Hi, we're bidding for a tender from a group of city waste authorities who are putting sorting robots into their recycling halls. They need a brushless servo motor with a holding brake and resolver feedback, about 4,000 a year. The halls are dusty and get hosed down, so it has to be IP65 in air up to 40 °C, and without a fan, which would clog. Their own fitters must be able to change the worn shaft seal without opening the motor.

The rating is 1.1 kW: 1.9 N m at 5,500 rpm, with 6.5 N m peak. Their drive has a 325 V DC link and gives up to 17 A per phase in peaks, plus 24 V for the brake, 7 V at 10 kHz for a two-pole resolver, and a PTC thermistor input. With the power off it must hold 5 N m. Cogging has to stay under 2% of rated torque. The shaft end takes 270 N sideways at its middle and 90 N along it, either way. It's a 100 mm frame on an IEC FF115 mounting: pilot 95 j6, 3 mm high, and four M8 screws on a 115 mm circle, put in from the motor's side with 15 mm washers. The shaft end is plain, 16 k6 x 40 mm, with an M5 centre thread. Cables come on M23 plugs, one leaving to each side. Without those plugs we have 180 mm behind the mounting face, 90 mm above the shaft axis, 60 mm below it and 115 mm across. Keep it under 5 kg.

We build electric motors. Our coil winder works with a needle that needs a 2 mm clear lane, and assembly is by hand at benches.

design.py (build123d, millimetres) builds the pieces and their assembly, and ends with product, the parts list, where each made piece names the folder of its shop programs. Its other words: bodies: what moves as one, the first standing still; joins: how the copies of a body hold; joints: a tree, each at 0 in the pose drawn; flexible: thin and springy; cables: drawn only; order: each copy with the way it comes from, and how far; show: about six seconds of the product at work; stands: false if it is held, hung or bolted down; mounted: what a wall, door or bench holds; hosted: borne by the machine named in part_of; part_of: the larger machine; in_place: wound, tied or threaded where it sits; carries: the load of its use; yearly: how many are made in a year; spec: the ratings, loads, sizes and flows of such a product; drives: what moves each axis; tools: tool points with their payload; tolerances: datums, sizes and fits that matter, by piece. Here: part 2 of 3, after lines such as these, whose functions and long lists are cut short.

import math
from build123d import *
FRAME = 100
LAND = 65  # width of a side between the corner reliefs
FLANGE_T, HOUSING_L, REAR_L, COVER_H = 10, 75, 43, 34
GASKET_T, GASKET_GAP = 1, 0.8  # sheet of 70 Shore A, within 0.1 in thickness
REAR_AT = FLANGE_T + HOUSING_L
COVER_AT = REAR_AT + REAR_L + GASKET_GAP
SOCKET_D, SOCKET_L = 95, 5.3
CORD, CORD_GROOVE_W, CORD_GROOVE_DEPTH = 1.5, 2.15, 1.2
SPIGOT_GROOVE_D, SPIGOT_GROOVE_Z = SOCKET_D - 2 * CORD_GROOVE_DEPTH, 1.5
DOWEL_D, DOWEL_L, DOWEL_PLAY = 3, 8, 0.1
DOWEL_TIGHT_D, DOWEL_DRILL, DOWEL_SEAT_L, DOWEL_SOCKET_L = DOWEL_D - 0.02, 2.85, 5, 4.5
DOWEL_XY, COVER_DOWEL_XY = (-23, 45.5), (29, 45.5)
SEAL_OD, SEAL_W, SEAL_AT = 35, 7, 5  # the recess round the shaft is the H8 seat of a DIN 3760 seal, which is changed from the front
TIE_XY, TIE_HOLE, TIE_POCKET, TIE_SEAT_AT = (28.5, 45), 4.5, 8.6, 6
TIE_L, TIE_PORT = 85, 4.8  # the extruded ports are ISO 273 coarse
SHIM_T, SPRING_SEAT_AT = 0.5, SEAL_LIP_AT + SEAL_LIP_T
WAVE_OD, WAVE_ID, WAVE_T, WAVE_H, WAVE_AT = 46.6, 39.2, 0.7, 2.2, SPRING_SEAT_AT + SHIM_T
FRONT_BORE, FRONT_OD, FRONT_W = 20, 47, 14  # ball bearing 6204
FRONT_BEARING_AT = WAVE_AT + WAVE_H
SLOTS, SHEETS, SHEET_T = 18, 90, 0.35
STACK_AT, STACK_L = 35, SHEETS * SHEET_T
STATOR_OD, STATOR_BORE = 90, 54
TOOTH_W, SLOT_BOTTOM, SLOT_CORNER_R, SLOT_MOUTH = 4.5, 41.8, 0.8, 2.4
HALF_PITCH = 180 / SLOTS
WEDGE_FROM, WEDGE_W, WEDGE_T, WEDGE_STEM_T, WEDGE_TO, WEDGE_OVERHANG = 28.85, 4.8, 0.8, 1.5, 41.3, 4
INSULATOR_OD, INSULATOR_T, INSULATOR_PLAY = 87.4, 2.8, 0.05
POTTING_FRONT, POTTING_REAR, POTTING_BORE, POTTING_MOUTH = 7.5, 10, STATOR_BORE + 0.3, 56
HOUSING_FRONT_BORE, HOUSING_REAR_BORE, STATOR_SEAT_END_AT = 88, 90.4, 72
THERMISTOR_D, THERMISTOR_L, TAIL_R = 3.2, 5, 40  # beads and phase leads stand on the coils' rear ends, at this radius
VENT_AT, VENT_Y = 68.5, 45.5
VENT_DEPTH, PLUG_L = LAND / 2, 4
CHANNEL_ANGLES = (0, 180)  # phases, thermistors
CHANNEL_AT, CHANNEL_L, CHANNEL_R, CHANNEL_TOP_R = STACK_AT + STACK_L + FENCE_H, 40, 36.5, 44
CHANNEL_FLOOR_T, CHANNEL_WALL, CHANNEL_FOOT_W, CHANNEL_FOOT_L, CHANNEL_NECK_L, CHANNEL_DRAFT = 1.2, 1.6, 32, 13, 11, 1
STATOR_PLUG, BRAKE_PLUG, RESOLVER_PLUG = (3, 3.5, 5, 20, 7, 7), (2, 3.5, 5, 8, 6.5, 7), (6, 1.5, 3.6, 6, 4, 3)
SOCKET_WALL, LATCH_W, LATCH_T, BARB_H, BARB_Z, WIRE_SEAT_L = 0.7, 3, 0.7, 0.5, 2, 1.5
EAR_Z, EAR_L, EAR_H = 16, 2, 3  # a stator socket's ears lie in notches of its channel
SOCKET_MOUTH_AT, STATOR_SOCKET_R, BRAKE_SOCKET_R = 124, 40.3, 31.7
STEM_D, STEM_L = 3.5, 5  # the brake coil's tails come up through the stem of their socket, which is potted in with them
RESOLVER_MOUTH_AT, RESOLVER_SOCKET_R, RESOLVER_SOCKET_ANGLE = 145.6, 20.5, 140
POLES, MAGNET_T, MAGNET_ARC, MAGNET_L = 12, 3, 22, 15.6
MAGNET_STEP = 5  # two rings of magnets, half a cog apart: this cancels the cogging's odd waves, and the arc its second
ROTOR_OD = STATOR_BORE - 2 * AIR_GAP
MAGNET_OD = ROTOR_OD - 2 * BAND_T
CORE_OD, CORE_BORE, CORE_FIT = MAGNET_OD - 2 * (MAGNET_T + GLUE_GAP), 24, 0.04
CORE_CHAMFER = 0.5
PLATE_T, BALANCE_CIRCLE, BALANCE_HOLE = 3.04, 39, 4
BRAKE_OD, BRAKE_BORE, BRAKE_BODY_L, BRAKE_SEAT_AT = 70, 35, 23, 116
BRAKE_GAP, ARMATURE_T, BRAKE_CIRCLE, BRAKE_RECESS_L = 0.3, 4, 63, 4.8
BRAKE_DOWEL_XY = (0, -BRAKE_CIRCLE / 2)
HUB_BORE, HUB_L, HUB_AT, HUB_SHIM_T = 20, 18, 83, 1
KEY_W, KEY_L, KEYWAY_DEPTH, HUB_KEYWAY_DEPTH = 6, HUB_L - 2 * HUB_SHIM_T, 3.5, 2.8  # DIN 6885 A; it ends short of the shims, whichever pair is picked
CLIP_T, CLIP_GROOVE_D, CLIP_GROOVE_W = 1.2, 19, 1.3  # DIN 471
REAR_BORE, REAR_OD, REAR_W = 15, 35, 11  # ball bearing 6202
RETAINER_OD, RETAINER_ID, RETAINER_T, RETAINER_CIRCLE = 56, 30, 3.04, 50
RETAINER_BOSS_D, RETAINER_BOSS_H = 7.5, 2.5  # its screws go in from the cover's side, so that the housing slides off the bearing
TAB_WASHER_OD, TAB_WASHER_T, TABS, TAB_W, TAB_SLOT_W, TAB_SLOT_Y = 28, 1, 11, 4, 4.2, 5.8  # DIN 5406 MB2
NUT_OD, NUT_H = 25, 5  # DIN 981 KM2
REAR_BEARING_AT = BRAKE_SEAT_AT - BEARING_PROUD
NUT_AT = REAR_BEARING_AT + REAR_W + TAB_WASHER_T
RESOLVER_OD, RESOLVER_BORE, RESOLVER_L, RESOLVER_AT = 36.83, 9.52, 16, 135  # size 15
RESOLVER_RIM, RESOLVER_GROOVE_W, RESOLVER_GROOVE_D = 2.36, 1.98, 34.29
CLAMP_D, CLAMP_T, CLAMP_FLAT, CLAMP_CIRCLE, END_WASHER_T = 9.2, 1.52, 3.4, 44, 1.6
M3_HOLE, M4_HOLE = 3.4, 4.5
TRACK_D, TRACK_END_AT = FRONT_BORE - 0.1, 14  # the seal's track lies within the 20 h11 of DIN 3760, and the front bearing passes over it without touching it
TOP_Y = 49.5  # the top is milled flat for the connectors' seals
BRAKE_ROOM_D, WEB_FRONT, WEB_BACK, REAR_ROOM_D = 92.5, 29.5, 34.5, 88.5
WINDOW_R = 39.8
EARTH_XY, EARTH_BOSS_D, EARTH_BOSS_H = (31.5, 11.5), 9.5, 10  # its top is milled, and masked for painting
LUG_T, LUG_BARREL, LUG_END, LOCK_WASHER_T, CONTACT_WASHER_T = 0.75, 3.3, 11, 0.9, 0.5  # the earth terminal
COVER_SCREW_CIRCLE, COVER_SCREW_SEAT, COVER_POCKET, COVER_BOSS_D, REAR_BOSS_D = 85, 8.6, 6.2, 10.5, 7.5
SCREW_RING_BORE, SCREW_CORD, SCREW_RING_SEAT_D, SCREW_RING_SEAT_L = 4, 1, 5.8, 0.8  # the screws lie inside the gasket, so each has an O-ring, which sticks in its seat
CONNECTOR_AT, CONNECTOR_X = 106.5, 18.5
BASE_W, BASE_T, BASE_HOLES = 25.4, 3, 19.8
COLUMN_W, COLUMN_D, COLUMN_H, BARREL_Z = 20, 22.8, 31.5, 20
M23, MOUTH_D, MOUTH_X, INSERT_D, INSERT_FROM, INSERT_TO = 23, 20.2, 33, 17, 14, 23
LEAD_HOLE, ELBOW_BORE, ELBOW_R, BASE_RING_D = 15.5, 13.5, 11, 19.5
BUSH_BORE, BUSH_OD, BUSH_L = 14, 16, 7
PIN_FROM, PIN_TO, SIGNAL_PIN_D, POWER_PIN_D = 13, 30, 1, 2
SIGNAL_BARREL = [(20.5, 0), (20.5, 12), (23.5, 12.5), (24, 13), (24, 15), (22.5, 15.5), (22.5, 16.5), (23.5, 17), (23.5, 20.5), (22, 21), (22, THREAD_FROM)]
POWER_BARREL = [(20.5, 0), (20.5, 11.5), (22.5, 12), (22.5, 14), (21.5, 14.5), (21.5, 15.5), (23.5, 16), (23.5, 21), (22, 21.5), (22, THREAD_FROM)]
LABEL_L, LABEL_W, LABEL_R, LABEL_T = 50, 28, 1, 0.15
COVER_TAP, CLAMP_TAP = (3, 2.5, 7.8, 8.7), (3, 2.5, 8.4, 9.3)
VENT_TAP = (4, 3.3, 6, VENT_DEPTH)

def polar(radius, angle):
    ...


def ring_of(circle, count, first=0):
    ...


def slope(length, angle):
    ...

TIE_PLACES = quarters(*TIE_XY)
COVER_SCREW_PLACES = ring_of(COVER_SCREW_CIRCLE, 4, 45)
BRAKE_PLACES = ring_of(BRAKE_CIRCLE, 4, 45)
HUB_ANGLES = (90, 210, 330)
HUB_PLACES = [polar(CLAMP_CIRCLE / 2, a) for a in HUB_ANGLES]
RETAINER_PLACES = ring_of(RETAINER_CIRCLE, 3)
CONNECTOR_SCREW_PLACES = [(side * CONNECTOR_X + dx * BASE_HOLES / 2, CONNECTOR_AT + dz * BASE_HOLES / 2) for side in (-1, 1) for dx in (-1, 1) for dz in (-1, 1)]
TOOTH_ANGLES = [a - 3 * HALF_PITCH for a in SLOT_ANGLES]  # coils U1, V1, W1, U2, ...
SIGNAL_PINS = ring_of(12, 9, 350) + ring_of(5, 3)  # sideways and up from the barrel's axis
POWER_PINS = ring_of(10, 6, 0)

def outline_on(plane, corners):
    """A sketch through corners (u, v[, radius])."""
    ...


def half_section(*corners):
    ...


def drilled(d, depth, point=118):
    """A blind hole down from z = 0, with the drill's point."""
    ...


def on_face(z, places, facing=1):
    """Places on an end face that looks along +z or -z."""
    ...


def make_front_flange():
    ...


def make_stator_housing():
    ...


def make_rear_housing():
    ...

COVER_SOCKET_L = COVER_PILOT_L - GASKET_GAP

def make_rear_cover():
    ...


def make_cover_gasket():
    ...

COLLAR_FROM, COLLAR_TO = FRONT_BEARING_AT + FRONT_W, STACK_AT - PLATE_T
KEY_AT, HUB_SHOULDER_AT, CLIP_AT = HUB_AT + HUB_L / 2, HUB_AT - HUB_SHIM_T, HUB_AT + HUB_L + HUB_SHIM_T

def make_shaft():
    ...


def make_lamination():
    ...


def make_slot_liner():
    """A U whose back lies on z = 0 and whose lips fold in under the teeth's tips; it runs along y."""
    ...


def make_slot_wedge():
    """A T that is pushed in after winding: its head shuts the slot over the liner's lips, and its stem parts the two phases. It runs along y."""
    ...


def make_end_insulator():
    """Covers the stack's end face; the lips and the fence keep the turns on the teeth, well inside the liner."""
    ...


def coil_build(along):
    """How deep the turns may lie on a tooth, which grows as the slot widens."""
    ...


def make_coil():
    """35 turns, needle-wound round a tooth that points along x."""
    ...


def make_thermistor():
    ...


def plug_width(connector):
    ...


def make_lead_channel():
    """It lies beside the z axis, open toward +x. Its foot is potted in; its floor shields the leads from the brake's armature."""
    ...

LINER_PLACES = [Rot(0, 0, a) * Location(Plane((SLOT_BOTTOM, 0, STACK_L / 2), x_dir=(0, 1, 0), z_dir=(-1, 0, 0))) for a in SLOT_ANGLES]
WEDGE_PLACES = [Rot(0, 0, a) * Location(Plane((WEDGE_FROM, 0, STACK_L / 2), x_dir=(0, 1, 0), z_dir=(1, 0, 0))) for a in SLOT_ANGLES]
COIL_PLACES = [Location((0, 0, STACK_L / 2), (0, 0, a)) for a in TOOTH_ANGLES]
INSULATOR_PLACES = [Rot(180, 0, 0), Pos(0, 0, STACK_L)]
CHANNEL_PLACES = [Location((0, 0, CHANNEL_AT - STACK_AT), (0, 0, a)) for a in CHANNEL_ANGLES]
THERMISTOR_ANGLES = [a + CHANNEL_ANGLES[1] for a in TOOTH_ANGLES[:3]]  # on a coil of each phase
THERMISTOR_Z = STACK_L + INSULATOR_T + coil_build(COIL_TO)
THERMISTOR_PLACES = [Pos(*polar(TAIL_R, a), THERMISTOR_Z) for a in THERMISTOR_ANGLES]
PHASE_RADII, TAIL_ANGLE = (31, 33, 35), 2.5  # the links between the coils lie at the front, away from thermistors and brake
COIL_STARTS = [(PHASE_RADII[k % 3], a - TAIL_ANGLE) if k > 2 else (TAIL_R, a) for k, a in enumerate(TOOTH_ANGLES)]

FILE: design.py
COIL_ENDS = [(PHASE_RADII[k % 3 if k < SLOTS - 3 else 0], a + TAIL_ANGLE) for k, a in enumerate(TOOTH_ANGLES)]
POWER_WIRE, BRAKE_WIRE, LINK_WIRE, SENSOR_WIRE, SIGNAL_WIRE = 1.8, 1.4, 1.2, 1.2, 0.9  # outside diameters


def make_potting():
    """The resin, cast under vacuum round a mandrel."""
    top, step = STACK_L + POTTING_REAR, STATOR_SEAT_END_AT - STACK_AT
    _, vent_d, thread_l, _ = VENT_TAP
    inlays = (
        (COIL_PLACES, make_coil()), (INSULATOR_PLACES, make_end_insulator()), (LINER_PLACES, make_slot_liner()), (WEDGE_PLACES, make_slot_wedge()),
        (THERMISTOR_PLACES, make_thermistor()), (CHANNEL_PLACES, make_lead_channel()),
    )
    with BuildPart() as potting:
        revolve(half_section((POTTING_MOUTH, -POTTING_FRONT), (HOUSING_FRONT_BORE, -POTTING_FRONT), (HOUSING_FRONT_BORE, 0), (POTTING_BORE, 0)), Axis.Z)
        revolve(half_section((POTTING_BORE, STACK_L), (STATOR_OD, STACK_L), (STATOR_OD, step), (HOUSING_REAR_BORE, step + 1), (HOUSING_REAR_BORE, top), (POTTING_BORE, top)), Axis.Z)
        with BuildSketch():
            with PolarLocations((POTTING_BORE / 2 + WEDGE_FROM) / 2, SLOTS, HALF_PITCH):
                Rectangle(WEDGE_FROM - POTTING_BORE / 2, SLOT_MOUTH)
        extrude(amount=STACK_L)
        with Locations(Location((thread_l - LAND / 2, VENT_Y, VENT_AT - STACK_AT), (0, -90, 0))):
            add(drilled(vent_d, VENT_DEPTH - thread_l))
        for places, inlay in inlays:
            add([place * inlay for place in places], mode=Mode.SUBTRACT)
        for face, depth, tails, wire in ((top, -POTTING_REAR, COIL_STARTS[:3], POWER_WIRE), (-POTTING_FRONT, POTTING_FRONT, COIL_STARTS[3:] + COIL_ENDS, LINK_WIRE)):
            with BuildSketch(Plane.XY.offset(face)):  # the coils' tails come up through it
                with Locations(*[polar(*tail) for tail in tails]):
                    Circle(wire / 2 + 0.1)
            extrude(amount=depth - math.copysign(INSULATOR_T + 1, depth), mode=Mode.SUBTRACT)
    return potting.solids().sort_by(SortBy.VOLUME)[-1]


# Rotor
MAGNET_PLACES = [(STACK_L * (ring + 0.5) / 2, k * 360 / POLES + (ring - 0.5) * MAGNET_STEP) for ring in (0, 1) for k in range(POLES)]


def chamfered_ring(bore, outside, width, edge):
    return [(bore + 2 * edge, 0), (outside - 2 * edge, 0), (outside, edge), (outside, width - edge), (outside - 2 * edge, width), (bore + 2 * edge, width), (bore, width - edge), (bore, edge)]


def make_rotor_core():
    with BuildPart() as core:
        revolve(half_section(*chamfered_ring(CORE_BORE, CORE_OD, STACK_L, CORE_CHAMFER)), Axis.Z)
    return core.part


def make_balance_plate():
    with BuildPart() as plate:
        with BuildSketch():
            Circle(MAGNET_OD / 2)
            Circle(CORE_BORE / 2, mode=Mode.SUBTRACT)
            with PolarLocations(BALANCE_CIRCLE / 2, POLES):
                Circle(BALANCE_HOLE / 2, mode=Mode.SUBTRACT)  # for the balancing putty
        extrude(amount=PLATE_T)
    return plate.part


def make_magnet():
    with BuildPart() as magnet:
        with BuildSketch(Plane.XZ.rotated((0, 0, -MAGNET_ARC / 2))):
            with Locations(((MAGNET_OD - MAGNET_T) / 2, 0)):
                Rectangle(MAGNET_T, MAGNET_L)
        revolve(axis=Axis.Z, revolution_arc=MAGNET_ARC)
    return magnet.part


def plain_ring(bore, outside, width):
    with BuildPart() as ring:
        with BuildSketch():
            Circle(outside / 2)
            Circle(bore / 2, mode=Mode.SUBTRACT)
        extrude(amount=width)
    return ring.part


def make_rotor_band():
    return plain_ring(MAGNET_OD, ROTOR_OD, STACK_L + 2 * PLATE_T)


# Bearings and what holds them
def bearing_ring(bore, outside, width, inner):
    """The inner ring, or the outer one with its balls and seals."""
    parting = bore + 0.32 * (outside - bore)
    rim = outside - 0.3 * (outside - bore)
    with BuildPart() as ring:
        if inner:
            revolve(half_section((bore + 1, 0), (parting, 0), (parting, width), (bore + 1, width), (bore, width - 0.5), (bore, 0.5)), Axis.Z)
        else:
            revolve(half_section(
                (parting + 0.6, 0.5), (rim, 0.5), (rim, 0), (outside - 1, 0), (outside, 0.5), (outside, width - 0.5), (outside - 1, width),
                (rim, width), (rim, width - 0.5), (parting + 0.6, width - 0.5)), Axis.Z)
        with Locations((0, 0, width / 2)):  # the row of balls, and their raceway
            Torus((bore + outside) / 4, 0.145 * (outside - bore) + 0.02 * inner, mode=Mode.SUBTRACT if inner else Mode.ADD)
    return ring.part


def make_front_bearing_inner():
    return bearing_ring(FRONT_BORE, FRONT_OD, FRONT_W, True)


def make_front_bearing_outer():
    return bearing_ring(FRONT_BORE, FRONT_OD, FRONT_W, False)


def make_rear_bearing_inner():
    return bearing_ring(REAR_BORE, REAR_OD, REAR_W, True)


def make_rear_bearing_outer():
    return bearing_ring(REAR_BORE, REAR_OD, REAR_W, False)


def make_wave_spring():
    """Three waves, at the working height; 4.15 high when free."""
    wave = (WAVE_H - WAVE_T) / 2
    rims = [Edge.make_spline([(*polar(d / 2, a), wave + wave * math.cos(math.radians(3 * a))) for a in range(0, 360, 10)], periodic=True) for d in (WAVE_ID, WAVE_OD)]
    with BuildPart() as spring:
        extrude(Face.make_surface_from_curves(*rims), amount=WAVE_T, dir=(0, 0, 1))
    return spring.part


def make_spring_shim():
    return plain_ring(37, FRONT_OD - 0.2, SHIM_T)


def make_shaft_seal():
    """DIN 3760 AS, its air side on z = 0. It is 0.2 bigger outside and its lip 1 smaller until it is fitted"""
    room = SEAL_OD - TRACK_D
    case = [(0.96, 0), (1, 0.1), (1, 0.9), (0.93, 1), (0.76, 1), (0.72, 0.95), (0.72, 0.28)]
    lip = [(0.28, 0.28), (0.23, 0.42), (0.28, 0.56), (0.38, 0.62), (0.38, 0.72), (0.3, 0.78), (0.34, 0.88), (0.28, 0.95), (0.21, 0.95), (0, 0.72), (0.19, 0.28), (0.2, 0.18), (0, 0.1), (0, 0.04), (0.2, 0.03), (0.2, 0)]
    with BuildPart() as seal:
        revolve(half_section(*[(TRACK_D + a * room, b * SEAL_W) for a, b in case + lip]), Axis.Z)
    return seal.part


def make_bearing_retainer():
    with BuildPart() as retainer:
        add(plain_ring(RETAINER_ID, RETAINER_OD, RETAINER_T))
        with Locations(*on_face(RETAINER_T, RETAINER_PLACES)):
            Hole(CLAMP_TAP[0] / 2)
    return retainer.part


def make_tab_washer():
    """One of its tabs is bent into a slot of the nut."""
    with BuildPart() as washer:
        with BuildSketch():
            Circle(10.5)
            with PolarLocations(TAB_WASHER_OD / 2 - 2, TABS - 1, 90 + 360 / TABS, 360 - 360 / TABS):
                Rectangle(4, TAB_W - 0.4)
            with Locations((0, NUT_OD / 2 + 0.4)):
                Rectangle(TAB_W - 0.4, 3, align=(Align.CENTER, Align.MAX))
            Circle(REAR_BORE / 2 + 0.05, mode=Mode.SUBTRACT)
            with Locations((0, TAB_SLOT_Y + 0.2)):
                Rectangle(TAB_W, 2, align=(Align.CENTER, Align.MIN))
        extrude(amount=TAB_WASHER_T)
        with Locations((0, NUT_OD / 2 - 0.1, TAB_WASHER_T)):
            Box(TAB_W - 0.4, TAB_WASHER_T, 3, align=(Align.CENTER, Align.CENTER, Align.MIN))
    return washer.part


def make_shaft_nut():
    with BuildPart() as nut:
        revolve(half_section((REAR_BORE, 0), (21, 0), (NUT_OD, 1.2), (NUT_OD, NUT_H), (REAR_BORE, NUT_H)), Axis.Z)
        with PolarLocations(NUT_OD / 2, 4):
            Box(4, TAB_W, 2 * NUT_H, mode=Mode.SUBTRACT)
    return nut.part


# Brake: the magnet pulls the armature onto the poles; 24 V on the coil lets the flat spring lift it, as drawn
def make_brake_body():
    """From its pole face back to its seat."""
    recess = BRAKE_BODY_L - BRAKE_RECESS_L
    with BuildPart() as body:
        revolve(half_section(
            (BRAKE_BORE, 0), (46, 0), (46, 0.5), (62, 0.5), (62, 0), (BRAKE_OD, 0), (BRAKE_OD, 14), (BRAKE_OD - 2, 14), (BRAKE_OD - 2, 16.5), (BRAKE_OD, 16.5),
            (BRAKE_OD, BRAKE_BODY_L - 0.5), (BRAKE_OD - 1, BRAKE_BODY_L), (RETAINER_OD + 1, BRAKE_BODY_L), (RETAINER_OD + 1, recess), (BRAKE_BORE, recess)), Axis.Z)
        with Locations(*on_face(BRAKE_BODY_L, BRAKE_PLACES)):
            Hole(2, 8)
        with Locations(*on_face(BRAKE_BODY_L, [(0, BRAKE_SOCKET_R)])):
            Hole(STEM_D / 2 + 0.02, STEM_L + 0.5)
        with Locations(*on_face(BRAKE_BODY_L, [BRAKE_DOWEL_XY])):
            CounterSinkHole((DOWEL_D + DOWEL_PLAY) / 2, DOWEL_D / 2 + 0.5, DOWEL_SEAT_L, counter_sink_angle=90)
    return body.part


def make_brake_armature():
    """Hub, flat spring and armature disc, riveted together."""
    face = BRAKE_SEAT_AT - BRAKE_BODY_L - BRAKE_GAP - HUB_AT
    back = face - ARMATURE_T
    with BuildPart() as armature:
        revolve(half_section(
            (HUB_BORE + 1, 0), (32, 0), (32, 1.5), (56, 1.5), (56, back - 0.5), (64, back - 0.5), (64, back), (BRAKE_OD, back), (BRAKE_OD, face), (36, face), (36, back),
            (32, back), (32, HUB_L), (HUB_BORE, HUB_L), (HUB_BORE, 0.5)), Axis.Z)
        with Locations((0, HUB_BORE / 2 + HUB_KEYWAY_DEPTH, 0)):
            Box(KEY_W, KEY_W, HUB_L, align=(Align.CENTER, Align.MAX, Align.MIN), mode=Mode.SUBTRACT)
        with Locations(*on_face(1.5, ring_of(48, 3), -1)):
            Cylinder(2.5, 1, align=(Align.CENTER, Align.CENTER, Align.MIN))
    return armature.part


def make_key():
    with BuildPart() as key:
        with BuildSketch():
            SlotOverall(KEY_L, KEY_W)
        extrude(amount=KEY_W)
        chamfer(key.edges().group_by(Axis.Z)[0] + key.edges().group_by(Axis.Z)[-1], 0.3)
    return key.part


def make_shim():
    """One lies at each end of the brake hub; the pair is picked in steps of 0.1 to set the gap and take up the play."""
    return plain_ring(HUB_BORE + 0.06, 28, HUB_SHIM_T)


def make_circlip():
    inner, back, lug, gap = CLIP_GROOVE_D / 2, 2.6, 4, 3.6
    across = (gap + lug) / 2
    with BuildPart() as clip:
        with BuildSketch() as flat:
            with Locations((0, 0.2 * back)):
                Circle(inner + 0.8 * back)
            with Locations((-across, -0.6 * inner), (across, -0.6 * inner)):
                Rectangle(lug, inner + lug, align=(Align.CENTER, Align.MAX))
            Circle(inner + lug, mode=Mode.INTERSECT)
            Circle(inner, mode=Mode.SUBTRACT)
            Rectangle(gap, inner + 2 * lug, align=(Align.CENTER, Align.MAX), mode=Mode.SUBTRACT)
            fillet(flat.vertices(), 0.15 * back)
            with Locations(*[(x, -math.sqrt((inner + lug / 2) ** 2 - across**2)) for x in (-across, across)]):
                Circle(1, mode=Mode.SUBTRACT)
        extrude(amount=CLIP_T)
    return clip.part


# Resolver
def make_resolver_stator():
    with BuildPart() as stator:
        add(plain_ring(21, RESOLVER_OD, RESOLVER_L))
        for z in (RESOLVER_RIM, RESOLVER_L - RESOLVER_RIM - RESOLVER_GROOVE_W):
            with Locations((0, 0, z)):
                add(plain_ring(RESOLVER_GROOVE_D, RESOLVER_OD, RESOLVER_GROOVE_W), mode=Mode.SUBTRACT)
    return stator.part


def make_resolver_rotor():
    with BuildPart() as rotor:
        revolve(half_section(*chamfered_ring(RESOLVER_BORE, 20.4, RESOLVER_L, 0.4)), Axis.Z)
    return rotor.part


def make_resolver_clamp():
    """With its flat turned inward it lets the resolver out."""
    with BuildPart() as clamp:
        with BuildSketch():
            Circle(CLAMP_D / 2)
            with Locations((CLAMP_FLAT, 0)):
                Rectangle(CLAMP_D, CLAMP_D, align=(Align.MIN, Align.CENTER), mode=Mode.SUBTRACT)
            Circle(M3_HOLE / 2, mode=Mode.SUBTRACT)
        extrude(amount=CLAMP_T)
    return clamp.part


# Connectors: the base lies on z = 0 and the mouth points along x
BARREL = Location(Plane((0, 0, BARREL_Z), x_dir=(0, 1, 0), z_dir=(1, 0, 0)))


def elbow(barrel):
    end = barrel[-1][1]
    with BuildPart() as shell:
        with BuildSketch():
            RectangleRounded(BASE_W, BASE_W, 2.6)
            with GridLocations(BASE_HOLES, BASE_HOLES, 2, 2):
                Circle(1.35, mode=Mode.SUBTRACT)
        extrude(amount=BASE_T)
        chamfer(shell.faces().sort_by(Axis.Z)[-1].outer_wire().edges(), 0.4)
        with BuildSketch(Plane.XY.offset(BASE_T)):
            Rectangle(COLUMN_W, COLUMN_W)
            Circle(COLUMN_D / 2, mode=Mode.INTERSECT)
        extrude(amount=COLUMN_H - BASE_T)
        chamfer(shell.faces().sort_by(Axis.Z)[-1].edges(), 0.3)
        barrel_axis = Axis((0, 0, BARREL_Z), (1, 0, 0))
        revolve(BARREL * half_section((0, 3), (barrel[0][0], 3), *barrel[1:], (0, end)), barrel_axis)
        revolve(BARREL * half_section((0, ELBOW_R), (ELBOW_BORE, ELBOW_R), (ELBOW_BORE, PIN_FROM - 1), (INSERT_D - 2, PIN_FROM - 0.2), (INSERT_D - 2, INSERT_FROM), (INSERT_D + 2, INSERT_FROM), (INSERT_D + 2, end), (0, end)), barrel_axis, mode=Mode.SUBTRACT)
        with BuildSketch(Plane.XY.offset(BASE_T)):  # scallops that let the screws past the barrel
            with Locations((BASE_HOLES / 2, -BASE_HOLES / 2), (BASE_HOLES / 2, BASE_HOLES / 2)):
                Circle(2.35)
        extrude(amount=COLUMN_H, mode=Mode.SUBTRACT)
        with BuildSketch(Plane.XY.offset(BARREL_Z - ELBOW_R)):
            Circle(ELBOW_BORE / 2)
        revolve(axis=Axis((ELBOW_R, 0, BARREL_Z - ELBOW_R), (0, 1, 0)), revolution_arc=90, mode=Mode.SUBTRACT)
        Cylinder(ELBOW_BORE / 2, BARREL_Z - ELBOW_R, align=(Align.CENTER, Align.CENTER, Align.MIN), mode=Mode.SUBTRACT)
        add(plain_ring(BASE_RING_D - CORD_GROOVE_W, BASE_RING_D + CORD_GROOVE_W, CORD_GROOVE_DEPTH), mode=Mode.SUBTRACT)
    return shell.part


def sleeve(barrel):
    """The threaded mouth, with the key that lets the plug in one way only."""
    end = barrel[-1][1]
    with BuildPart() as mouth:
        revolve(half_section(
            (INSERT_D, INSERT_FROM), (INSERT_D + 2, INSERT_FROM), (INSERT_D + 2, end), (M23, end), (M23, MOUTH_X - 0.6), (M23 - 1.2, MOUTH_X),
            (MOUTH_D + 0.6, MOUTH_X), (MOUTH_D, MOUTH_X - 0.3), (MOUTH_D, end + 0.8), (INSERT_D, end + 0.8)), Axis.Z)
        with Locations((0, -MOUTH_D / 2, end + 0.5)):
            Box(1.6, 1.6, MOUTH_X - end - 1.5, align=(Align.CENTER, Align.CENTER, Align.MIN))
    return mouth.part


def insert(pins, d):
    with BuildPart() as carrier:
        with BuildSketch(Plane.XY.offset(INSERT_FROM)):
            Circle(INSERT_D / 2)
        extrude(amount=INSERT_TO - INSERT_FROM)
        with Locations(*pins):
            add(pin(d), mode=Mode.SUBTRACT)
    return carrier.part


def pin(d):
    """A crimp contact; the insert latches in its waist."""
    barrel, waist = d + 0.8, (INSERT_FROM + INSERT_TO) / 2
    with BuildPart() as contact:
        revolve(half_section(
            (0, PIN_FROM), (barrel, PIN_FROM), (barrel, waist), (d, waist), (d, waist + 2), (barrel, waist + 2), (barrel, INSERT_TO), (d, INSERT_TO), (d, PIN_TO, 0.4 * d), (0, PIN_TO)), Axis.Z)
    return contact.part


def make_signal_elbow():
    return elbow(SIGNAL_BARREL)


def make_signal_sleeve():
    return sleeve(SIGNAL_BARREL)


def make_signal_insert():
    return insert(SIGNAL_PINS, SIGNAL_PIN_D)


def make_signal_pin():
    return pin(SIGNAL_PIN_D)


def make_power_elbow():
    return elbow(POWER_BARREL)


def make_power_sleeve():
    return sleeve(POWER_BARREL)


def make_power_insert():
    return insert(POWER_PINS, POWER_PIN_D)


def make_power_pin():
    return pin(POWER_PIN_D)


# Crimp connectors: the socket's mouth lies on z = 0, the plug comes from +z, and the latch is on +y. Their contacts are left out
def poles_of(connector):
    poles, pitch = connector[:2]
    return [((k - (poles - 1) / 2) * pitch, 0) for k in range(poles)]


def nose_outline(connector, key, play):
    """The plug's nose, with a groove on the side that its key code names."""
    _, pitch, thickness, *_ = connector
    with BuildSketch() as outline:
        Rectangle(plug_width(connector) - 2 * (SOCKET_WALL + play), thickness - 2 * (SOCKET_WALL + play))
        with Locations((key * pitch / 2, SOCKET_WALL - thickness / 2)):
            Rectangle(0.8 + 2 * play, 1.2 + 2 * play, mode=Mode.SUBTRACT)
    return outline.sketch


def socket_housing(connector, key=1):
    _, _, thickness, length, nose, _ = connector
    with BuildPart() as housing:
        with BuildSketch():
            RectangleRounded(plug_width(connector), thickness, 0.8)
        extrude(amount=-length)
        chamfer(housing.faces().sort_by(Axis.Z)[-1].edges(), 0.3)
        extrude(nose_outline(connector, key, 0), amount=nose + 0.1, dir=(0, 0, -1), mode=Mode.SUBTRACT)
        barb = [(thickness / 2, -0.4), (thickness / 2 + BARB_H, 0.3 - BARB_Z), (thickness / 2 + BARB_H, -BARB_Z), (thickness / 2, -BARB_Z)]
        extrude(outline_on(Plane.YZ, barb), amount=LATCH_W / 2, both=True)
    return housing.part


def plug_housing(connector, key=1):
    _, pitch, thickness, _, nose, grip = connector
    face, arm, hook = thickness / 2, thickness / 2 + BARB_H + 0.1, -BARB_Z - 0.05
    latch = [(face, grip), (arm + LATCH_T, grip), (arm + LATCH_T, hook - 1.3), (arm, hook - 1.3), (face + 0.05, hook - 0.3), (face + 0.05, hook), (arm, hook), (arm, grip - 1), (face, grip - 1)]
    with BuildPart() as housing:
        extrude(nose_outline(connector, key, 0.05), amount=nose, dir=(0, 0, -1))
        chamfer(housing.faces().sort_by(Axis.Z)[0].edges(), 0.25)
        with BuildSketch():
            RectangleRounded(plug_width(connector), thickness, 0.8)
        extrude(amount=grip)
        extrude(outline_on(Plane.YZ, latch), amount=LATCH_W / 2, both=True)
        with Locations(*on_face(grip, poles_of(connector))):
            Hole(0.36 * pitch, WIRE_SEAT_L)
    return housing.part


def stator_socket(key):
    _, pitch, _, length, *_ = STATOR_PLUG
    with BuildPart() as socket:
        add(socket_housing(STATOR_PLUG, key))
        with Locations((0, 0, -EAR_Z)):
            Box(plug_width(STATOR_PLUG) + 2.4, EAR_H, EAR_L)
        with Locations(*on_face(-length, poles_of(STATOR_PLUG), -1)):
            Hole(0.36 * pitch, WIRE_SEAT_L)
    return socket.part


def make_phase_socket():
    return stator_socket(1)


def make_phase_plug():
    return plug_housing(STATOR_PLUG, 1)


def make_sensor_socket():
    return stator_socket(-1)


def make_sensor_plug():
    return plug_housing(STATOR_PLUG, -1)


def make_brake_socket():
    with BuildPart() as socket:
        add(socket_housing(BRAKE_PLUG))
        with BuildSketch(Plane.XY.offset(-BRAKE_PLUG[3])):
            Circle(STEM_D / 2)
        extrude(amount=-STEM_L)
    return socket.part


def make_brake_plug():
    return plug_housing(BRAKE_PLUG)


def make_resolver_socket():
    """It has a saddle, which sits on the resolver between its grooves."""
    _, _, thickness, length, *_ = RESOLVER_PLUG
    with BuildPart() as socket:
        add(socket_housing(RESOLVER_PLUG))
        with BuildSketch(Plane.XY.offset(-length)):
            with Locations((0, -thickness / 2)):
                Rectangle(plug_width(RESOLVER_PLUG) - 2, 2, align=(Align.CENTER, Align.MAX))
            with Locations((0, -RESOLVER_SOCKET_R)):
                Circle(RESOLVER_OD / 2, mode=Mode.SUBTRACT)
        extrude(amount=length - 1)
    return socket.part


def make_resolver_plug():
    return plug_housing(RESOLVER_PLUG)


def make_contact_washer():
    """DIN 6798 A, pressed flat; its teeth bite into the boss and the terminal."""
    with BuildPart() as washer:
        add(plain_ring(4.3, 8, CONTACT_WASHER_T))
        with PolarLocations(4, 11):
            Box(2.2, 0.3, 4 * CONTACT_WASHER_T, mode=Mode.SUBTRACT)
    return washer.part


def make_earth_terminal():
    with BuildPart() as terminal:
        with BuildSketch():
            Circle(4)
            Rectangle(7, 2.8, align=(Align.MIN, Align.CENTER))
            Circle(2.15, mode=Mode.SUBTRACT)
        extrude(amount=LUG_T)
        with BuildSketch(Plane.YZ.offset(LUG_END)):
            with Locations((0, LUG_BARREL / 2)):
                Circle(LUG_BARREL / 2)
                Circle(LUG_BARREL / 2 - LUG_T, mode=Mode.SUBTRACT)
        extrude(amount=-4.8)
    return terminal.part


def make_lock_washer():
    """DIN 127 B, pressed flat."""
    with BuildPart() as washer:
        add(plain_ring(4.6, 7.6, LOCK_WASHER_T))
        with Locations(Location((3.8, 0, LOCK_WASHER_T / 2), (30, 0, 0))):
            Box(3.8, 0.3, 4 * LOCK_WASHER_T, mode=Mode.SUBTRACT)
    return washer.part


def make_label():
    with BuildPart() as label:
        with BuildSketch():
            RectangleRounded(LABEL_L, LABEL_W, LABEL_R)
        extrude(amount=LABEL_T)
    return label.part


# Standard parts
def socket_screw(outline, key, socket_depth):
    top = max(c[1] for c in outline)
    with BuildPart() as screw:
        revolve(half_section(*outline), Axis.Z)
        with BuildSketch(Plane.XY.offset(top)):
            RegularPolygon(key / 2, 6, major_radius=False)
        extrude(amount=-socket_depth, mode=Mode.SUBTRACT)
    return screw.part


def shank(d, length):
    return [(d, 0.12 * d - length), (0.76 * d, -length), (0, -length)]


def cap_screw(d, length):
    """ISO 4762."""
    head, key = {2.5: (4.5, 2), 3: (5.5, 2.5), 4: (7, 3)}[d]
    return socket_screw([(0, d), (0.9 * head, d), (head, 0.9 * d), (head, 0), (d, 0), *shank(d, length)], key, 0.55 * d)


def make_vent_plug():
    return socket_screw([(0, 0), (4, 0), *shank(4, PLUG_L)], 2, 1.9)


def make_dowel():
    with BuildPart() as dowel:
        Cylinder(DOWEL_D / 2, DOWEL_L, align=(Align.CENTER, Align.CENTER, Align.MIN))
        chamfer(dowel.edges().filter_by(GeomType.CIRCLE), 0.3)
    return dowel.part


def o_ring(middle_d, cord=CORD):
    with BuildPart() as ring:
        Torus(middle_d / 2, cord / 2)
    return ring.part


# Leads, in the motor's own coordinates
MOTOR = Location(Plane((0, 0, FRAME / 2), x_dir=(0, 1, 0), z_dir=(1, 0, 0)))


def at(z):
    return MOTOR * Pos(0, 0, z)


def world(*point):
    return tuple(round(v, 3) for v in (MOTOR * Pos(*point)).position)


def lead(d, colour, *corners):
    """A wire along straight runs, bent at each corner (x, y, z[, radius]); the usual radius is 3.3 diameters."""
    points = [Vector(world(*c[:3])) for c in corners]
    ways = [(b - a).normalized() for a, b in zip(points, points[1:])]
    through = [(points[0], ways[0])]
    for corner, point, before, after in zip(corners[1:], points[1:], ways, ways[1:]):
        radius, turn = corner[3] if len(corner) > 3 else 3.3 * d, before.get_angle(after)
        middle = point + (after - before).normalized() * (radius / math.cos(math.radians(turn / 2)) - radius)
        reach = slope(radius, turn / 2)
        through += [(point - before * reach, before), (middle, (before + after).normalized()), (point + after * reach, after)] if turn > 30 else [(middle, (before + after).normalized())]
    through.append((points[-1], ways[-1]))
    return {"d": d, "finish": f"{colour} plastic", "through": [["frame", [round(v, 3) for v in p], [round(v, 4) for v in way]] for p, way in through]}


def from_pin(side, contact, radius):
    """From a pin's crimp end round the elbow and down to that distance from the shaft; side is 1 for power, -1 for signals."""
    sideways, up = contact
    x, y, z = side * (CONNECTOR_X - up), TOP_Y + BARREL_Z + up, CONNECTOR_AT - side * sideways
    return [(side * (CONNECTOR_X + PIN_FROM), y, z), (x, y, z, ELBOW_R + up), (x, math.sqrt(radius**2 - x**2), z)]


def on_coil(radius, angle, way):
    """A place on a coil's rear end (way 1) or front end (way -1)."""
    return (*polar(radius, angle), STACK_AT + STACK_L / 2 + way * (STACK_L / 2 + INSULATOR_T + coil_build(radius)))


def socket_place(radius, angle, mouth_at, latch):
    """latch is 1 if it looks away from the shaft, and -1 if toward it."""
    return Rot(0, 0, angle) * Location((radius, 0, mouth_at), (0, 0, -90 * latch))


def wire_seats(place, connector, z):
    return [tuple((place * Pos(x, y, z)).position) for x, y in poles_of(connector)]


PHASE_PLACE, SENSOR_PLACE = (socket_place(STATOR_SOCKET_R, a, SOCKET_MOUTH_AT, -1) for a in CHANNEL_ANGLES)
BRAKE_PLACE = socket_place(BRAKE_SOCKET_R, 90, SOCKET_MOUTH_AT, 1)
RESOLVER_PLACE = socket_place(RESOLVER_SOCKET_R, RESOLVER_SOCKET_ANGLE, RESOLVER_MOUTH_AT, 1)
PHASE_SOCKET_SEATS, SENSOR_SOCKET_SEATS = (wire_seats(place, STATOR_PLUG, WIRE_SEAT_L - STATOR_PLUG[3]) for place in (PHASE_PLACE, SENSOR_PLACE))
PHASE_SEATS, SENSOR_SEATS, BRAKE_SEATS, RESOLVER_SEATS = (
    wire_seats(place, connector, connector[-1] - WIRE_SEAT_L)
    for place, connector in ((PHASE_PLACE, STATOR_PLUG), (SENSOR_PLACE, STATOR_PLUG), (BRAKE_PLACE, BRAKE_PLUG), (RESOLVER_PLACE, RESOLVER_PLUG))
)
PHASE_COLOURS = ("red", "white", "blue")


def coil_link(a, b, colour):
    crown = STACK_AT - POTTING_FRONT - 3.5 * LINK_WIRE
    steps = max(1, round((b[1] - a[1]) / 18))
    return lead(LINK_WIRE, colour, on_coil(*a, -1), *[(*polar(a[0], a[1] + k * (b[1] - a[1]) / steps), crown) for k in range(steps + 1)], on_coil(*b, -1))


def channel_lead(d, colour, start, seat):
    """From the potting along a channel to its socket; both ends are fixed, and it has no slack."""
    bends = [(*start[:2], CHANNEL_AT + CHANNEL_FOOT_L - 1), (*seat[:2], CHANNEL_AT + CHANNEL_L - CHANNEL_NECK_L - 1)]
    return lead(d, colour, start, *(bends if math.dist(start[:2], seat[:2]) > 1 else [(*seat[:2], bends[1][2])]), seat)


def on_bead(k, side, above=0.0):
    return (*polar(TAIL_R, THERMISTOR_ANGLES[k] + side), STACK_AT + THERMISTOR_Z + THERMISTOR_L + above)


def through_window(side, contact):
    """A receptacle's lead as far as its window; of two that come down one behind the other, the front one passes under the rear one."""
    return from_pin(side, contact, WINDOW_R - 0.5 - math.copysign(1.3, side * contact[0]))


def pigtail(d, colour, side, contact, crown_at, seat, *by_way_of):
    """From a receptacle back through its window, and in a loop under the cover to its plug."""
    down = through_window(side, contact)
    return lead(d, colour, *down, *[(*xy[:2], crown_at) for xy in (down[-1], *by_way_of, seat)], seat)


EARTH_DOWN = through_window(1, POWER_PINS[0])
EARTH_AT = REAR_AT + WEB_BACK + EARTH_BOSS_H
LUG_AT = EARTH_AT + CONTACT_WASHER_T
EARTH_ANGLE = math.degrees(math.atan2(EARTH_DOWN[-1][1] - EARTH_XY[1], EARTH_DOWN[-1][0] - EARTH_XY[0]))
EARTH_PLACE = Location((*EARTH_XY, LUG_AT), (0, 0, EARTH_ANGLE))

LEADS = [
    *[channel_lead(POWER_WIRE, colour, on_coil(*start, 1), seat) for start, seat, colour in zip(COIL_STARTS, PHASE_SOCKET_SEATS, PHASE_COLOURS)],
    *[coil_link(COIL_ENDS[k], COIL_STARTS[k + 3], PHASE_COLOURS[k % 3]) for k in range(SLOTS - 3)],
    *[coil_link(COIL_ENDS[k], COIL_ENDS[k + 1], "black") for k in (SLOTS - 3, SLOTS - 2)],  # the star point
    *[channel_lead(SENSOR_WIRE, "white", on_bead(k, k - 1), SENSOR_SOCKET_SEATS[k]) for k in (0, 2)],
    *[lead(SENSOR_WIRE, "yellow", on_bead(k, 1), on_bead(k, 1, 4.2), on_bead(k + 1, -1, 4.2), on_bead(k + 1, -1)) for k in (0, 1)],
    *[pigtail(POWER_WIRE, colour, 1, POWER_PINS[k], crown, seat, bend)  # these bend round a boss of the cover
      for colour, k, crown, seat, bend in zip(PHASE_COLOURS, (3, 4, 5), (147, 144.5, 141), PHASE_SEATS, ((21, 18), (23, 19), (23, 20)))],
    lead(POWER_WIRE, "green", *EARTH_DOWN, (*EARTH_DOWN[-1][:2], LUG_AT + LUG_BARREL / 2), tuple((EARTH_PLACE * Pos(LUG_END - 2, 0, LUG_BARREL / 2)).position)),
    *[pigtail(BRAKE_WIRE, colour, 1, POWER_PINS[k], crown, seat) for colour, k, crown, seat in zip(("red", "black"), (2, 1), (141, 138), BRAKE_SEATS)],
    *[pigtail(SIGNAL_WIRE, colour, -1, contact, crown, RESOLVER_SEATS[pole])
      for colour, contact, crown, pole in zip(("red", "black", "yellow", "blue", "pink", "grey"), SIGNAL_PINS, 3 * [152.6] + 3 * [151.5], (0, 1, 3, 5, 4, 2))],
    *[pigtail(SIGNAL_WIRE, "white", -1, SIGNAL_PINS[k], crown, SENSOR_SEATS[pole], (-23, 20)) for k, crown, pole in ((6, 136, 0), (8, 139, 2))],
]

if __name__ == "__main__":
    lamination, slot_liner, end_insulator, coil = make_lamination(), make_slot_liner(), make_end_insulator(), make_coil()
    magnet, balance_plate, resolver_clamp, label, dowel = make_magnet(), make_balance_plate(), make_resolver_clamp(), make_label(), make_dowel()
    slot_wedge, thermistor, lead_channel = make_slot_wedge(), make_thermistor(), make_lead_channel()
    signal_pin, power_pin, retainer_screw = make_signal_pin(), make_power_pin(), cap_screw(3, 10)
    tie_screw, brake_screw, cover_screw, clamp_screw, connector_screw = cap_screw(4, TIE_L), cap_screw(4, 10), cap_screw(3, 12), cap_screw(3, 8), cap_screw(2.5, 8)
    housing_ring, base_ring, lead_bush = o_ring(SOCKET_D - CORD_GROOVE_DEPTH), o_ring(BASE_RING_D), plain_ring(BUSH_BORE, BUSH_OD, BUSH_L)
    screw_ring, shim = o_ring(SCREW_RING_BORE + SCREW_CORD, SCREW_CORD), make_shim()
    stack, half_turn = at(STACK_AT), Rot(0, 0, 180)
    top = FRAME / 2 + TOP_Y
    signal, power = Location((CONNECTOR_AT, -CONNECTOR_X, top), (0, 0, -90)), Location((CONNECTOR_AT, CONNECTOR_X, top), (0, 0, 90))
    ring_z = SPIGOT_GROOVE_Z + CORD_GROOVE_W / 2
    clamp_at = RESOLVER_AT + RESOLVER_RIM
    assembly = Compound(children=[
        MOTOR * make_front_flange(),  # Front flange-1
        at(FLANGE_T) * make_stator_housing(),  # Stator housing-1
        at(REAR_AT) * make_rear_housing(),  # Rear housing-1
        at(COVER_AT) * make_rear_cover(),  # Rear cover-1
        *[at(z) * housing_ring for z in (FLANGE_T - ring_z, REAR_AT + ring_z)],  # Housing O-ring
        at(COVER_AT - (GASKET_GAP + GASKET_T) / 2) * make_cover_gasket(),  # Cover gasket-1
        *[MOTOR * Pos(*xy, z - DOWEL_L / 2) * dowel for xy, z in ((DOWEL_XY, FLANGE_T), (DOWEL_XY, REAR_AT), (COVER_DOWEL_XY, REAR_AT + REAR_L))],  # Dowel
        MOTOR * Pos(*BRAKE_DOWEL_XY, REAR_AT + WEB_BACK - DOWEL_L) * dowel,  # Dowel-4
        *[MOTOR * place * tie_screw for place in on_face(TIE_SEAT_AT, TIE_PLACES, -1)],  # Tie screw
        *[MOTOR * place * cover_screw for place in on_face(COVER_AT + COVER_SCREW_SEAT, COVER_SCREW_PLACES)],  # Cover screw
        *[MOTOR * place * screw_ring for place in on_face(COVER_AT + COVER_SOCKET_L + SCREW_RING_SEAT_L / 2, COVER_SCREW_PLACES)],  # Screw O-ring
        MOTOR * Location((-LAND / 2, VENT_Y, VENT_AT), (0, -90, 0)) * make_vent_plug(),  # Vent plug-1
        *[at(STACK_AT + k * SHEET_T) * lamination for k in range(SHEETS)],  # Lamination
        *[stack * place * slot_liner for place in LINER_PLACES],  # Slot liner
        *[stack * place * end_insulator for place in INSULATOR_PLACES],  # End insulator
        *[stack * place * coil for place in COIL_PLACES],  # Coil
        *[stack * place * slot_wedge for place in WEDGE_PLACES],  # Slot wedge
        *[stack * place * thermistor for place in THERMISTOR_PLACES],  # Thermistor
        *[stack * place * lead_channel for place in CHANNEL_PLACES],  # Lead channel
        MOTOR * PHASE_PLACE * make_phase_socket(),  # Phase socket-1
        MOTOR * PHASE_PLACE * make_phase_plug(),  # Phase plug-1
        MOTOR * SENSOR_PLACE * make_sensor_socket(),  # Sensor socket-1
        MOTOR * SENSOR_PLACE * make_sensor_plug(),  # Sensor plug-1
        stack * make_potting(),  # Potting-1
        MOTOR * make_shaft(),  # Shaft-1
        stack * make_rotor_core(),  # Rotor core-1
        *[at(z) * balance_plate for z in (COLLAR_TO, STACK_AT + STACK_L)],  # Balance plate
        *[stack * Location((0, 0, z), (0, 0, a)) * magnet for z, a in MAGNET_PLACES],  # Magnet
        at(COLLAR_TO) * make_rotor_band(),  # Rotor band-1
        at(SEAL_AT) * make_shaft_seal(),  # Shaft seal-1
        at(SPRING_SEAT_AT) * make_spring_shim(),  # Spring shim-1
        at(WAVE_AT) * make_wave_spring(),  # Wave spring-1
        at(FRONT_BEARING_AT) * make_front_bearing_inner(),  # Front bearing inner-1
        at(FRONT_BEARING_AT) * make_front_bearing_outer(),  # Front bearing outer-1
        at(REAR_BEARING_AT) * make_rear_bearing_inner(),  # Rear bearing inner-1
        at(REAR_BEARING_AT) * make_rear_bearing_outer(),  # Rear bearing outer-1
        at(REAR_BEARING_AT - RETAINER_T) * make_bearing_retainer(),  # Bearing retainer-1
        *[MOTOR * place * retainer_screw for place in on_face(REAR_AT + WEB_BACK + RETAINER_BOSS_H, RETAINER_PLACES)],  # Retainer screw
        at(NUT_AT - TAB_WASHER_T) * half_turn * make_tab_washer(),  # Tab washer-1
        at(NUT_AT) * make_shaft_nut(),  # Shaft nut-1
        MOTOR * Plane((0, HUB_BORE / 2 - KEYWAY_DEPTH, KEY_AT), x_dir=(0, 0, 1), z_dir=(0, 1, 0)).location * make_key(),  # Key-1
        *[at(z) * shim for z in (HUB_SHOULDER_AT, HUB_AT + HUB_L)],  # Shim
        at(HUB_AT) * make_brake_armature(),  # Brake armature-1
        at(BRAKE_SEAT_AT - BRAKE_BODY_L) * make_brake_body(),  # Brake body-1
        MOTOR * BRAKE_PLACE * make_brake_socket(),  # Brake socket-1
        MOTOR * BRAKE_PLACE * make_brake_plug(),  # Brake plug-1
        at(CLIP_AT) * make_circlip(),  # Circlip-1
        *[MOTOR * place * brake_screw for place in on_face(REAR_AT + WEB_BACK, BRAKE_PLACES)],  # Brake screw
        at(RESOLVER_AT) * make_resolver_stator(),  # Resolver stator-1
        at(RESOLVER_AT) * make_resolver_rotor(),  # Resolver rotor-1
        MOTOR * RESOLVER_PLACE * make_resolver_socket(),  # Resolver socket-1
        MOTOR * RESOLVER_PLACE * make_resolver_plug(),  # Resolver plug-1
        at(RESOLVER_AT + RESOLVER_L) * plain_ring(4.3, 12, END_WASHER_T),  # Resolver washer-1
        at(RESOLVER_AT + RESOLVER_L + END_WASHER_T) * cap_screw(4, 10),  # Resolver screw-1
        *[at(clamp_at) * Location((*xy, 0), (0, 0, a)) * resolver_clamp for xy, a in zip(HUB_PLACES, HUB_ANGLES)],  # Resolver clamp
        *[MOTOR * place * clamp_screw for place in on_face(clamp_at + CLAMP_T, HUB_PLACES)],  # Clamp screw
        MOTOR * Pos(*EARTH_XY, EARTH_AT) * make_contact_washer(),  # Contact washer-1
        MOTOR * EARTH_PLACE * make_earth_terminal(),  # Earth terminal-1
        MOTOR * Pos(*EARTH_XY, LUG_AT + LUG_T) * make_lock_washer(),  # Earth washer-1
        MOTOR * Pos(*EARTH_XY, LUG_AT + LUG_T + LOCK_WASHER_T) * cap_screw(4, 10),  # Earth screw-1
        signal * make_signal_elbow(),  # Signal elbow-1
        signal * BARREL * make_signal_sleeve(),  # Signal sleeve-1
        signal * BARREL * make_signal_insert(),  # Signal insert-1
        *[signal * BARREL * Pos(*xy) * signal_pin for xy in SIGNAL_PINS],  # Signal pin
        power * make_power_elbow(),  # Power elbow-1
        power * BARREL * make_power_sleeve(),  # Power sleeve-1
        power * BARREL * make_power_insert(),  # Power insert-1
        *[power * BARREL * Pos(*xy) * power_pin for xy in POWER_PINS],  # Power pin
        *[place * Pos(0, 0, CORD_GROOVE_DEPTH / 2) * base_ring for place in (signal, power)],  # Connector O-ring
        *[place * Pos(0, 0, -BUSH_L) * lead_bush for place in (signal, power)],  # Lead bush
        *[Pos(z, x, top + BASE_T) * connector_screw for x, z in CONNECTOR_SCREW_PLACES],  # Connector screw
        Pos(FLANGE_T + 0.5 + LABEL_L / 2, 0, FRAME) * label,  # Warning film-1
        Location((FLANGE_T + HOUSING_L / 2, FRAME / 2, FRAME / 2), (-90, 0, 0)) * label,  # Rating plate-1
    ])


def copies(name, count):
    return [f"{name}-{k + 1}" for k in range(count)]


def put(names, way, travel):
    return {"put": [names] if isinstance(names, str) else names, "from": list(way), "travel": travel}


def receptacle(kind, pins):
    return [f"{kind} elbow-1", f"{kind} sleeve-1", f"{kind} insert-1", *copies(f"{kind} pin", len(pins))]


def m23_thread(barrel):
    return [{"male": True, "d": M23, "pitch": 1, "from": [0, 0, barrel[-1][1]], "to": [0, 0, MOUTH_X]}]


def band(d, z, size, **more):
    """The tolerance of the round face that has this diameter at z."""
    return {"at": [d / 2, 0, z], "size": size, **more}


FRONT, REAR, UP = (-1, 0, 0), (1, 0, 0), (0, 0, 1)
LAMINATIONS, LINERS, COILS, MAGNETS = copies("Lamination", SHEETS), copies("Slot liner", SLOTS), copies("Coil", SLOTS), copies("Magnet", len(MAGNET_PLACES))
WEDGES, THERMISTORS, CHANNELS, SCREW_RINGS = copies("Slot wedge", SLOTS), copies("Thermistor", 3), copies("Lead channel", 2), copies("Screw O-ring", 4)
PLUGGED = ("Phase", "Sensor", "Brake", "Resolver")
PAINT = "#303436 paint"
BRAKE = "permanent-magnet holding brake 6 N m, 24 V 16 W, 70 x 33, magnet body with 2-pole socket"  # body and armature are sold as a loose pair
RESOLVER = "frameless resolver size 15, two-pole, 7 V 10 kHz, ratio 0.5, with 6-pole socket"
SIGNAL = "angled receptacle connector M23, 12 pins, 160 V 7 A, IP67"
POWER = "angled receptacle connector M23, 5 pins and earth, 630 V 28 A, IP67"

product = {
    "name": "Brushless servo motor 1.1 kW with holding brake",
    "yearly": 4000,
    "pieces": {
        "Front flange": {"folder": "front_flange", "material": "aluminium A380", "finish": "aluminium"},
        "Stator housing": {"folder": "stator_housing", "material": "aluminium 6063-T6", "finish": PAINT},
        "Rear housing": {"folder": "rear_housing", "material": "aluminium A380", "finish": PAINT},
        "Rear cover": {"folder": "rear_cover", "material": "aluminium A380", "finish": PAINT},
        "Shaft": {"folder": "shaft", "material": "alloy steel 42CrMo4", "finish": "bright steel"},
        "Lamination": {"folder": "lamination", "material": "electrical steel M270-35A", "finish": "steel"},
        "Slot liner": {"folder": "slot_liner", "material": "PET", "finish": "#e8dfc0 plastic"},
        "Slot wedge": {"folder": "slot_wedge", "material": "PPS-GF40", "finish": "#e6e0d0 plastic"},
        "Lead channel": {"folder": "lead_channel", "material": "PPS-GF40", "finish": "#e6e0d0 plastic"},
        "End insulator": {"folder": "end_insulator", "material": "PPS-GF40", "finish": "#e6e0d0 plastic"},
        "Rotor core": {"folder": "rotor_core", "material": "steel C45", "finish": "steel"},
        "Balance plate": {"folder": "balance_plate", "material": "brass C260", "finish": "brass"},
        "Bearing retainer": {"folder": "bearing_retainer", "material": "structural steel S355", "finish": "zinc steel"},
        "Resolver clamp": {"folder": "resolver_clamp", "material": "spring steel", "finish": "blackened steel"},
        "Cover gasket": {"folder": "cover_gasket", "material": "rubber FKM", "finish": "#303436 rubber"},
        "Warning film": {"folder": "label", "material": "PET", "finish": "#55595a plastic"},
        "Rating plate": {"folder": "label", "material": "PET", "finish": "#c8cacb plastic"},
        "Coil": {"bought": "enamelled copper winding wire 0.75 mm, class H, 35 turns", "material": "copper", "finish": "copper", "grams": 12.4},
        "Potting": {"bought": "two-part epoxy potting resin for vacuum casting, class F", "material": "epoxy resin", "finish": "#7a4a1e plastic", "grams": 80},
        "Thermistor": {"bought": "PTC thermistor 140 C, bead of a DIN 44082 triplet, reinforced insulation, tested at 4 kV", "material": "ceramic", "finish": "white plastic", "grams": 0.1},
        "Magnet": {"bought": "samarium-cobalt arc magnet 15.6 x 10 x 3, Sm2Co17, Br 1.05 T", "material": "samarium-cobalt", "finish": "nickel", "grams": 3.7},
        "Rotor band": {"bought": "glass banding tape with epoxy resin", "material": "glass fibre", "finish": "#c9b877 plastic", "grams": 3},
        # Both bearings have non-contact seals (2RZ) and C3 clearance, and are greased for life with polyurea grease for 150 C
        "Front bearing inner": {"bought": "BEARING 6204"},
        "Front bearing outer": {"bought": "BEARING 6204"},
        "Rear bearing inner": {"bought": "BEARING 6202"},
        "Rear bearing outer": {"bought": "BEARING 6202"},
        "Wave spring": {"bought": "wave spring washer for bearing 6204, 46.6 x 39.2 x 0.7, 160 N within 15% at 2.2 high", "material": "spring steel", "finish": "bright steel", "grams": 2.7, "flexible": True},
        "Spring shim": {"bought": "shim ring 37 x 47 x 0.5, steel, DIN 988", "material": "steel strip, cold rolled", "finish": "steel", "grams": 2.6},
        "Shaft seal": {"bought": "rotary shaft seal 20 x 35 x 7, type AS, FKM", "material": "rubber FKM", "finish": "black rubber", "grams": 10},
        "Tab washer": {"bought": "tab lock washer DIN 5406 MB2", "material": "steel", "finish": "steel", "grams": 2.5},
        "Shaft nut": {"bought": "slotted bearing lock nut DIN 981 KM2, M15x1", "material": "steel", "finish": "steel", "grams": 10,
                      "threads": [{"male": False, "d": REAR_BORE, "pitch": 1, "from": [0, 0, 0], "to": [0, 0, NUT_H]}]},
        "Key": {"bought": "parallel key DIN6885 A 6 x 6 x 16, steel C45", "material": "steel C45", "finish": "bright steel", "grams": 4.2},
        "Shim": {"bought": "shim ring 20 x 28 x 1, steel, DIN 988", "material": "steel strip, cold rolled", "finish": "steel", "grams": 2.4},
        "Circlip": {"bought": "shaft circlip DIN 471 20 x 1.2, groove 19 x 1.3", "material": "spring steel", "finish": "blackened spring steel", "grams": 1.3, "flexible": True},
        "Brake body": {"bought": BRAKE, "material": "steel, copper", "finish": "zinc steel", "grams": 410,
                       "threads": [{"male": False, "d": 4, "pitch": 0.7, "from": [x, y, BRAKE_BODY_L], "to": [x, y, BRAKE_BODY_L - 8]} for x, y in BRAKE_PLACES]},
        "Brake socket": {"bought": BRAKE, "material": "PA46", "finish": "black plastic", "grams": 0.5},
        "Brake armature": {"bought": "armature with flat spring and hub for a 6 N m permanent-magnet brake, bore 20, 70 x 18", "material": "steel", "finish": "blackened steel", "grams": 190},
        "Resolver stator": {"bought": RESOLVER, "material": "laminated iron, copper", "finish": "steel", "grams": 65},
        "Resolver rotor": {"bought": RESOLVER, "material": "laminated iron, copper", "finish": "copper", "grams": 25},
        "Resolver socket": {"bought": RESOLVER, "material": "PA46", "finish": "white plastic", "grams": 0.3},
        "Phase socket": {"bought": "crimp connector socket, 3 poles, 3.5 mm pitch, key A, 600 V 16 A, 140 C", "material": "PA46", "finish": "black plastic", "grams": 1.8},
        "Phase plug": {"bought": "latching crimp connector plug, 3 poles, 3.5 mm pitch, key A, 600 V 16 A, 140 C", "material": "PA46", "finish": "black plastic", "grams": 1.3},
        "Sensor socket": {"bought": "crimp connector socket, 3 poles, 3.5 mm pitch, key B, 600 V, 140 C", "material": "PA46", "finish": "white plastic", "grams": 1.6},
        "Sensor plug": {"bought": "latching crimp connector plug, 3 poles, 3.5 mm pitch, key B, 600 V, 140 C", "material": "PA46", "finish": "white plastic", "grams": 1.1},
        "Brake plug": {"bought": "latching crimp connector plug, 2 poles, 3.5 mm pitch, keyed, 600 V 5 A, 140 C", "material": "PA46", "finish": "black plastic", "grams": 0.9},
        "Resolver plug": {"bought": "latching crimp connector plug, 6 poles, 1.5 mm pitch, keyed, 50 V 1 A, 140 C", "material": "PA46", "finish": "white plastic", "grams": 0.3},
        "Signal elbow": {"bought": SIGNAL, "material": "zinc", "finish": "#1f2223 paint", "grams": 72},
        "Signal sleeve": {"bought": SIGNAL, "material": "brass", "finish": "nickel", "grams": 12, "hosted": True, "threads": m23_thread(SIGNAL_BARREL)},
        "Signal insert": {"bought": SIGNAL, "material": "PA6", "finish": "black plastic", "grams": 2.5},
        "Signal pin": {"bought": SIGNAL, "material": "brass", "finish": "gold", "grams": 0.3},
        "Power elbow": {"bought": POWER, "material": "zinc", "finish": "#1f2223 paint", "grams": 72},
        "Power sleeve": {"bought": POWER, "material": "brass", "finish": "nickel", "grams": 12, "hosted": True, "threads": m23_thread(POWER_BARREL)},
        "Power insert": {"bought": POWER, "material": "PA6", "finish": "black plastic", "grams": 2.5},
        "Power pin": {"bought": POWER, "material": "brass", "finish": "gold", "grams": 0.7},
        "Earth terminal": {"bought": "bare crimp ring terminal M4, 0.5-1.5 mm2", "material": "copper, tinned", "finish": "tin", "grams": 0.6},
        "Contact washer": {"bought": "serrated lock washer M4, DIN 6798 A, 4.3 x 8 x 0.5", "material": "zinc steel", "finish": "zinc steel", "grams": 0.13},
        "Earth washer": {"bought": "spring lock washer M4, DIN 127 B, 4.1 x 7.6 x 0.9", "material": "zinc steel", "finish": "zinc steel", "grams": 0.19},
        "Lead bush": {"bought": "silicone sleeving 14 x 16, 7 long", "material": "silicone", "finish": "#b5482e rubber", "grams": 0.4},
        "Housing O-ring": {"bought": "ORING 92x1.5", "material": "rubber FKM"},
        "Connector O-ring": {"bought": "ORING 18x1.5", "material": "rubber FKM"},
        "Screw O-ring": {"bought": f"ORING {SCREW_RING_BORE}x{SCREW_CORD}", "material": "rubber FKM"},
        "Dowel": {"bought": f"ISO2338 {DOWEL_D}x{DOWEL_L}"},
        "Tie screw": {"bought": f"ISO4762 M4x{TIE_L}", "finish": "zinc steel"},  # the standard's head, on a longer shank than its table has
        "Cover screw": {"bought": "ISO4762 M3x12", "finish": "blackened steel"},
        "Connector screw": {"bought": "ISO4762 M2.5x8", "finish": "#1f2223 paint"},
        "Vent plug": {"bought": f"ISO4026 M4x{PLUG_L}", "finish": PAINT},
        "Retainer screw": {"bought": "ISO4762 M3x10"},
        "Brake screw": {"bought": "ISO4762 M4x10"},
        "Clamp screw": {"bought": "ISO4762 M3x8"},
        "Earth screw": {"bought": "ISO4762 M4x10"},
        "Resolver screw": {"bought": "ISO4762 M4x10"},
        "Resolver washer": {"bought": "heavy washer DIN 7349 M4, 12 x 1.6", "material": "steel", "finish": "zinc steel", "grams": 1.2},
    },
    "bodies": {
        "frame": ["Front flange-1"],
        "rotor": [
            "Shaft-1", "Rotor core-1", *copies("Balance plate", 2), *MAGNETS, "Rotor band-1", "Front bearing inner-1", "Rear bearing inner-1", "Tab washer-1", "Shaft nut-1",
            "Key-1", *copies("Shim", 2), "Brake armature-1", "Circlip-1", "Resolver rotor-1", "Resolver washer-1", "Resolver screw-1",
        ],
    },
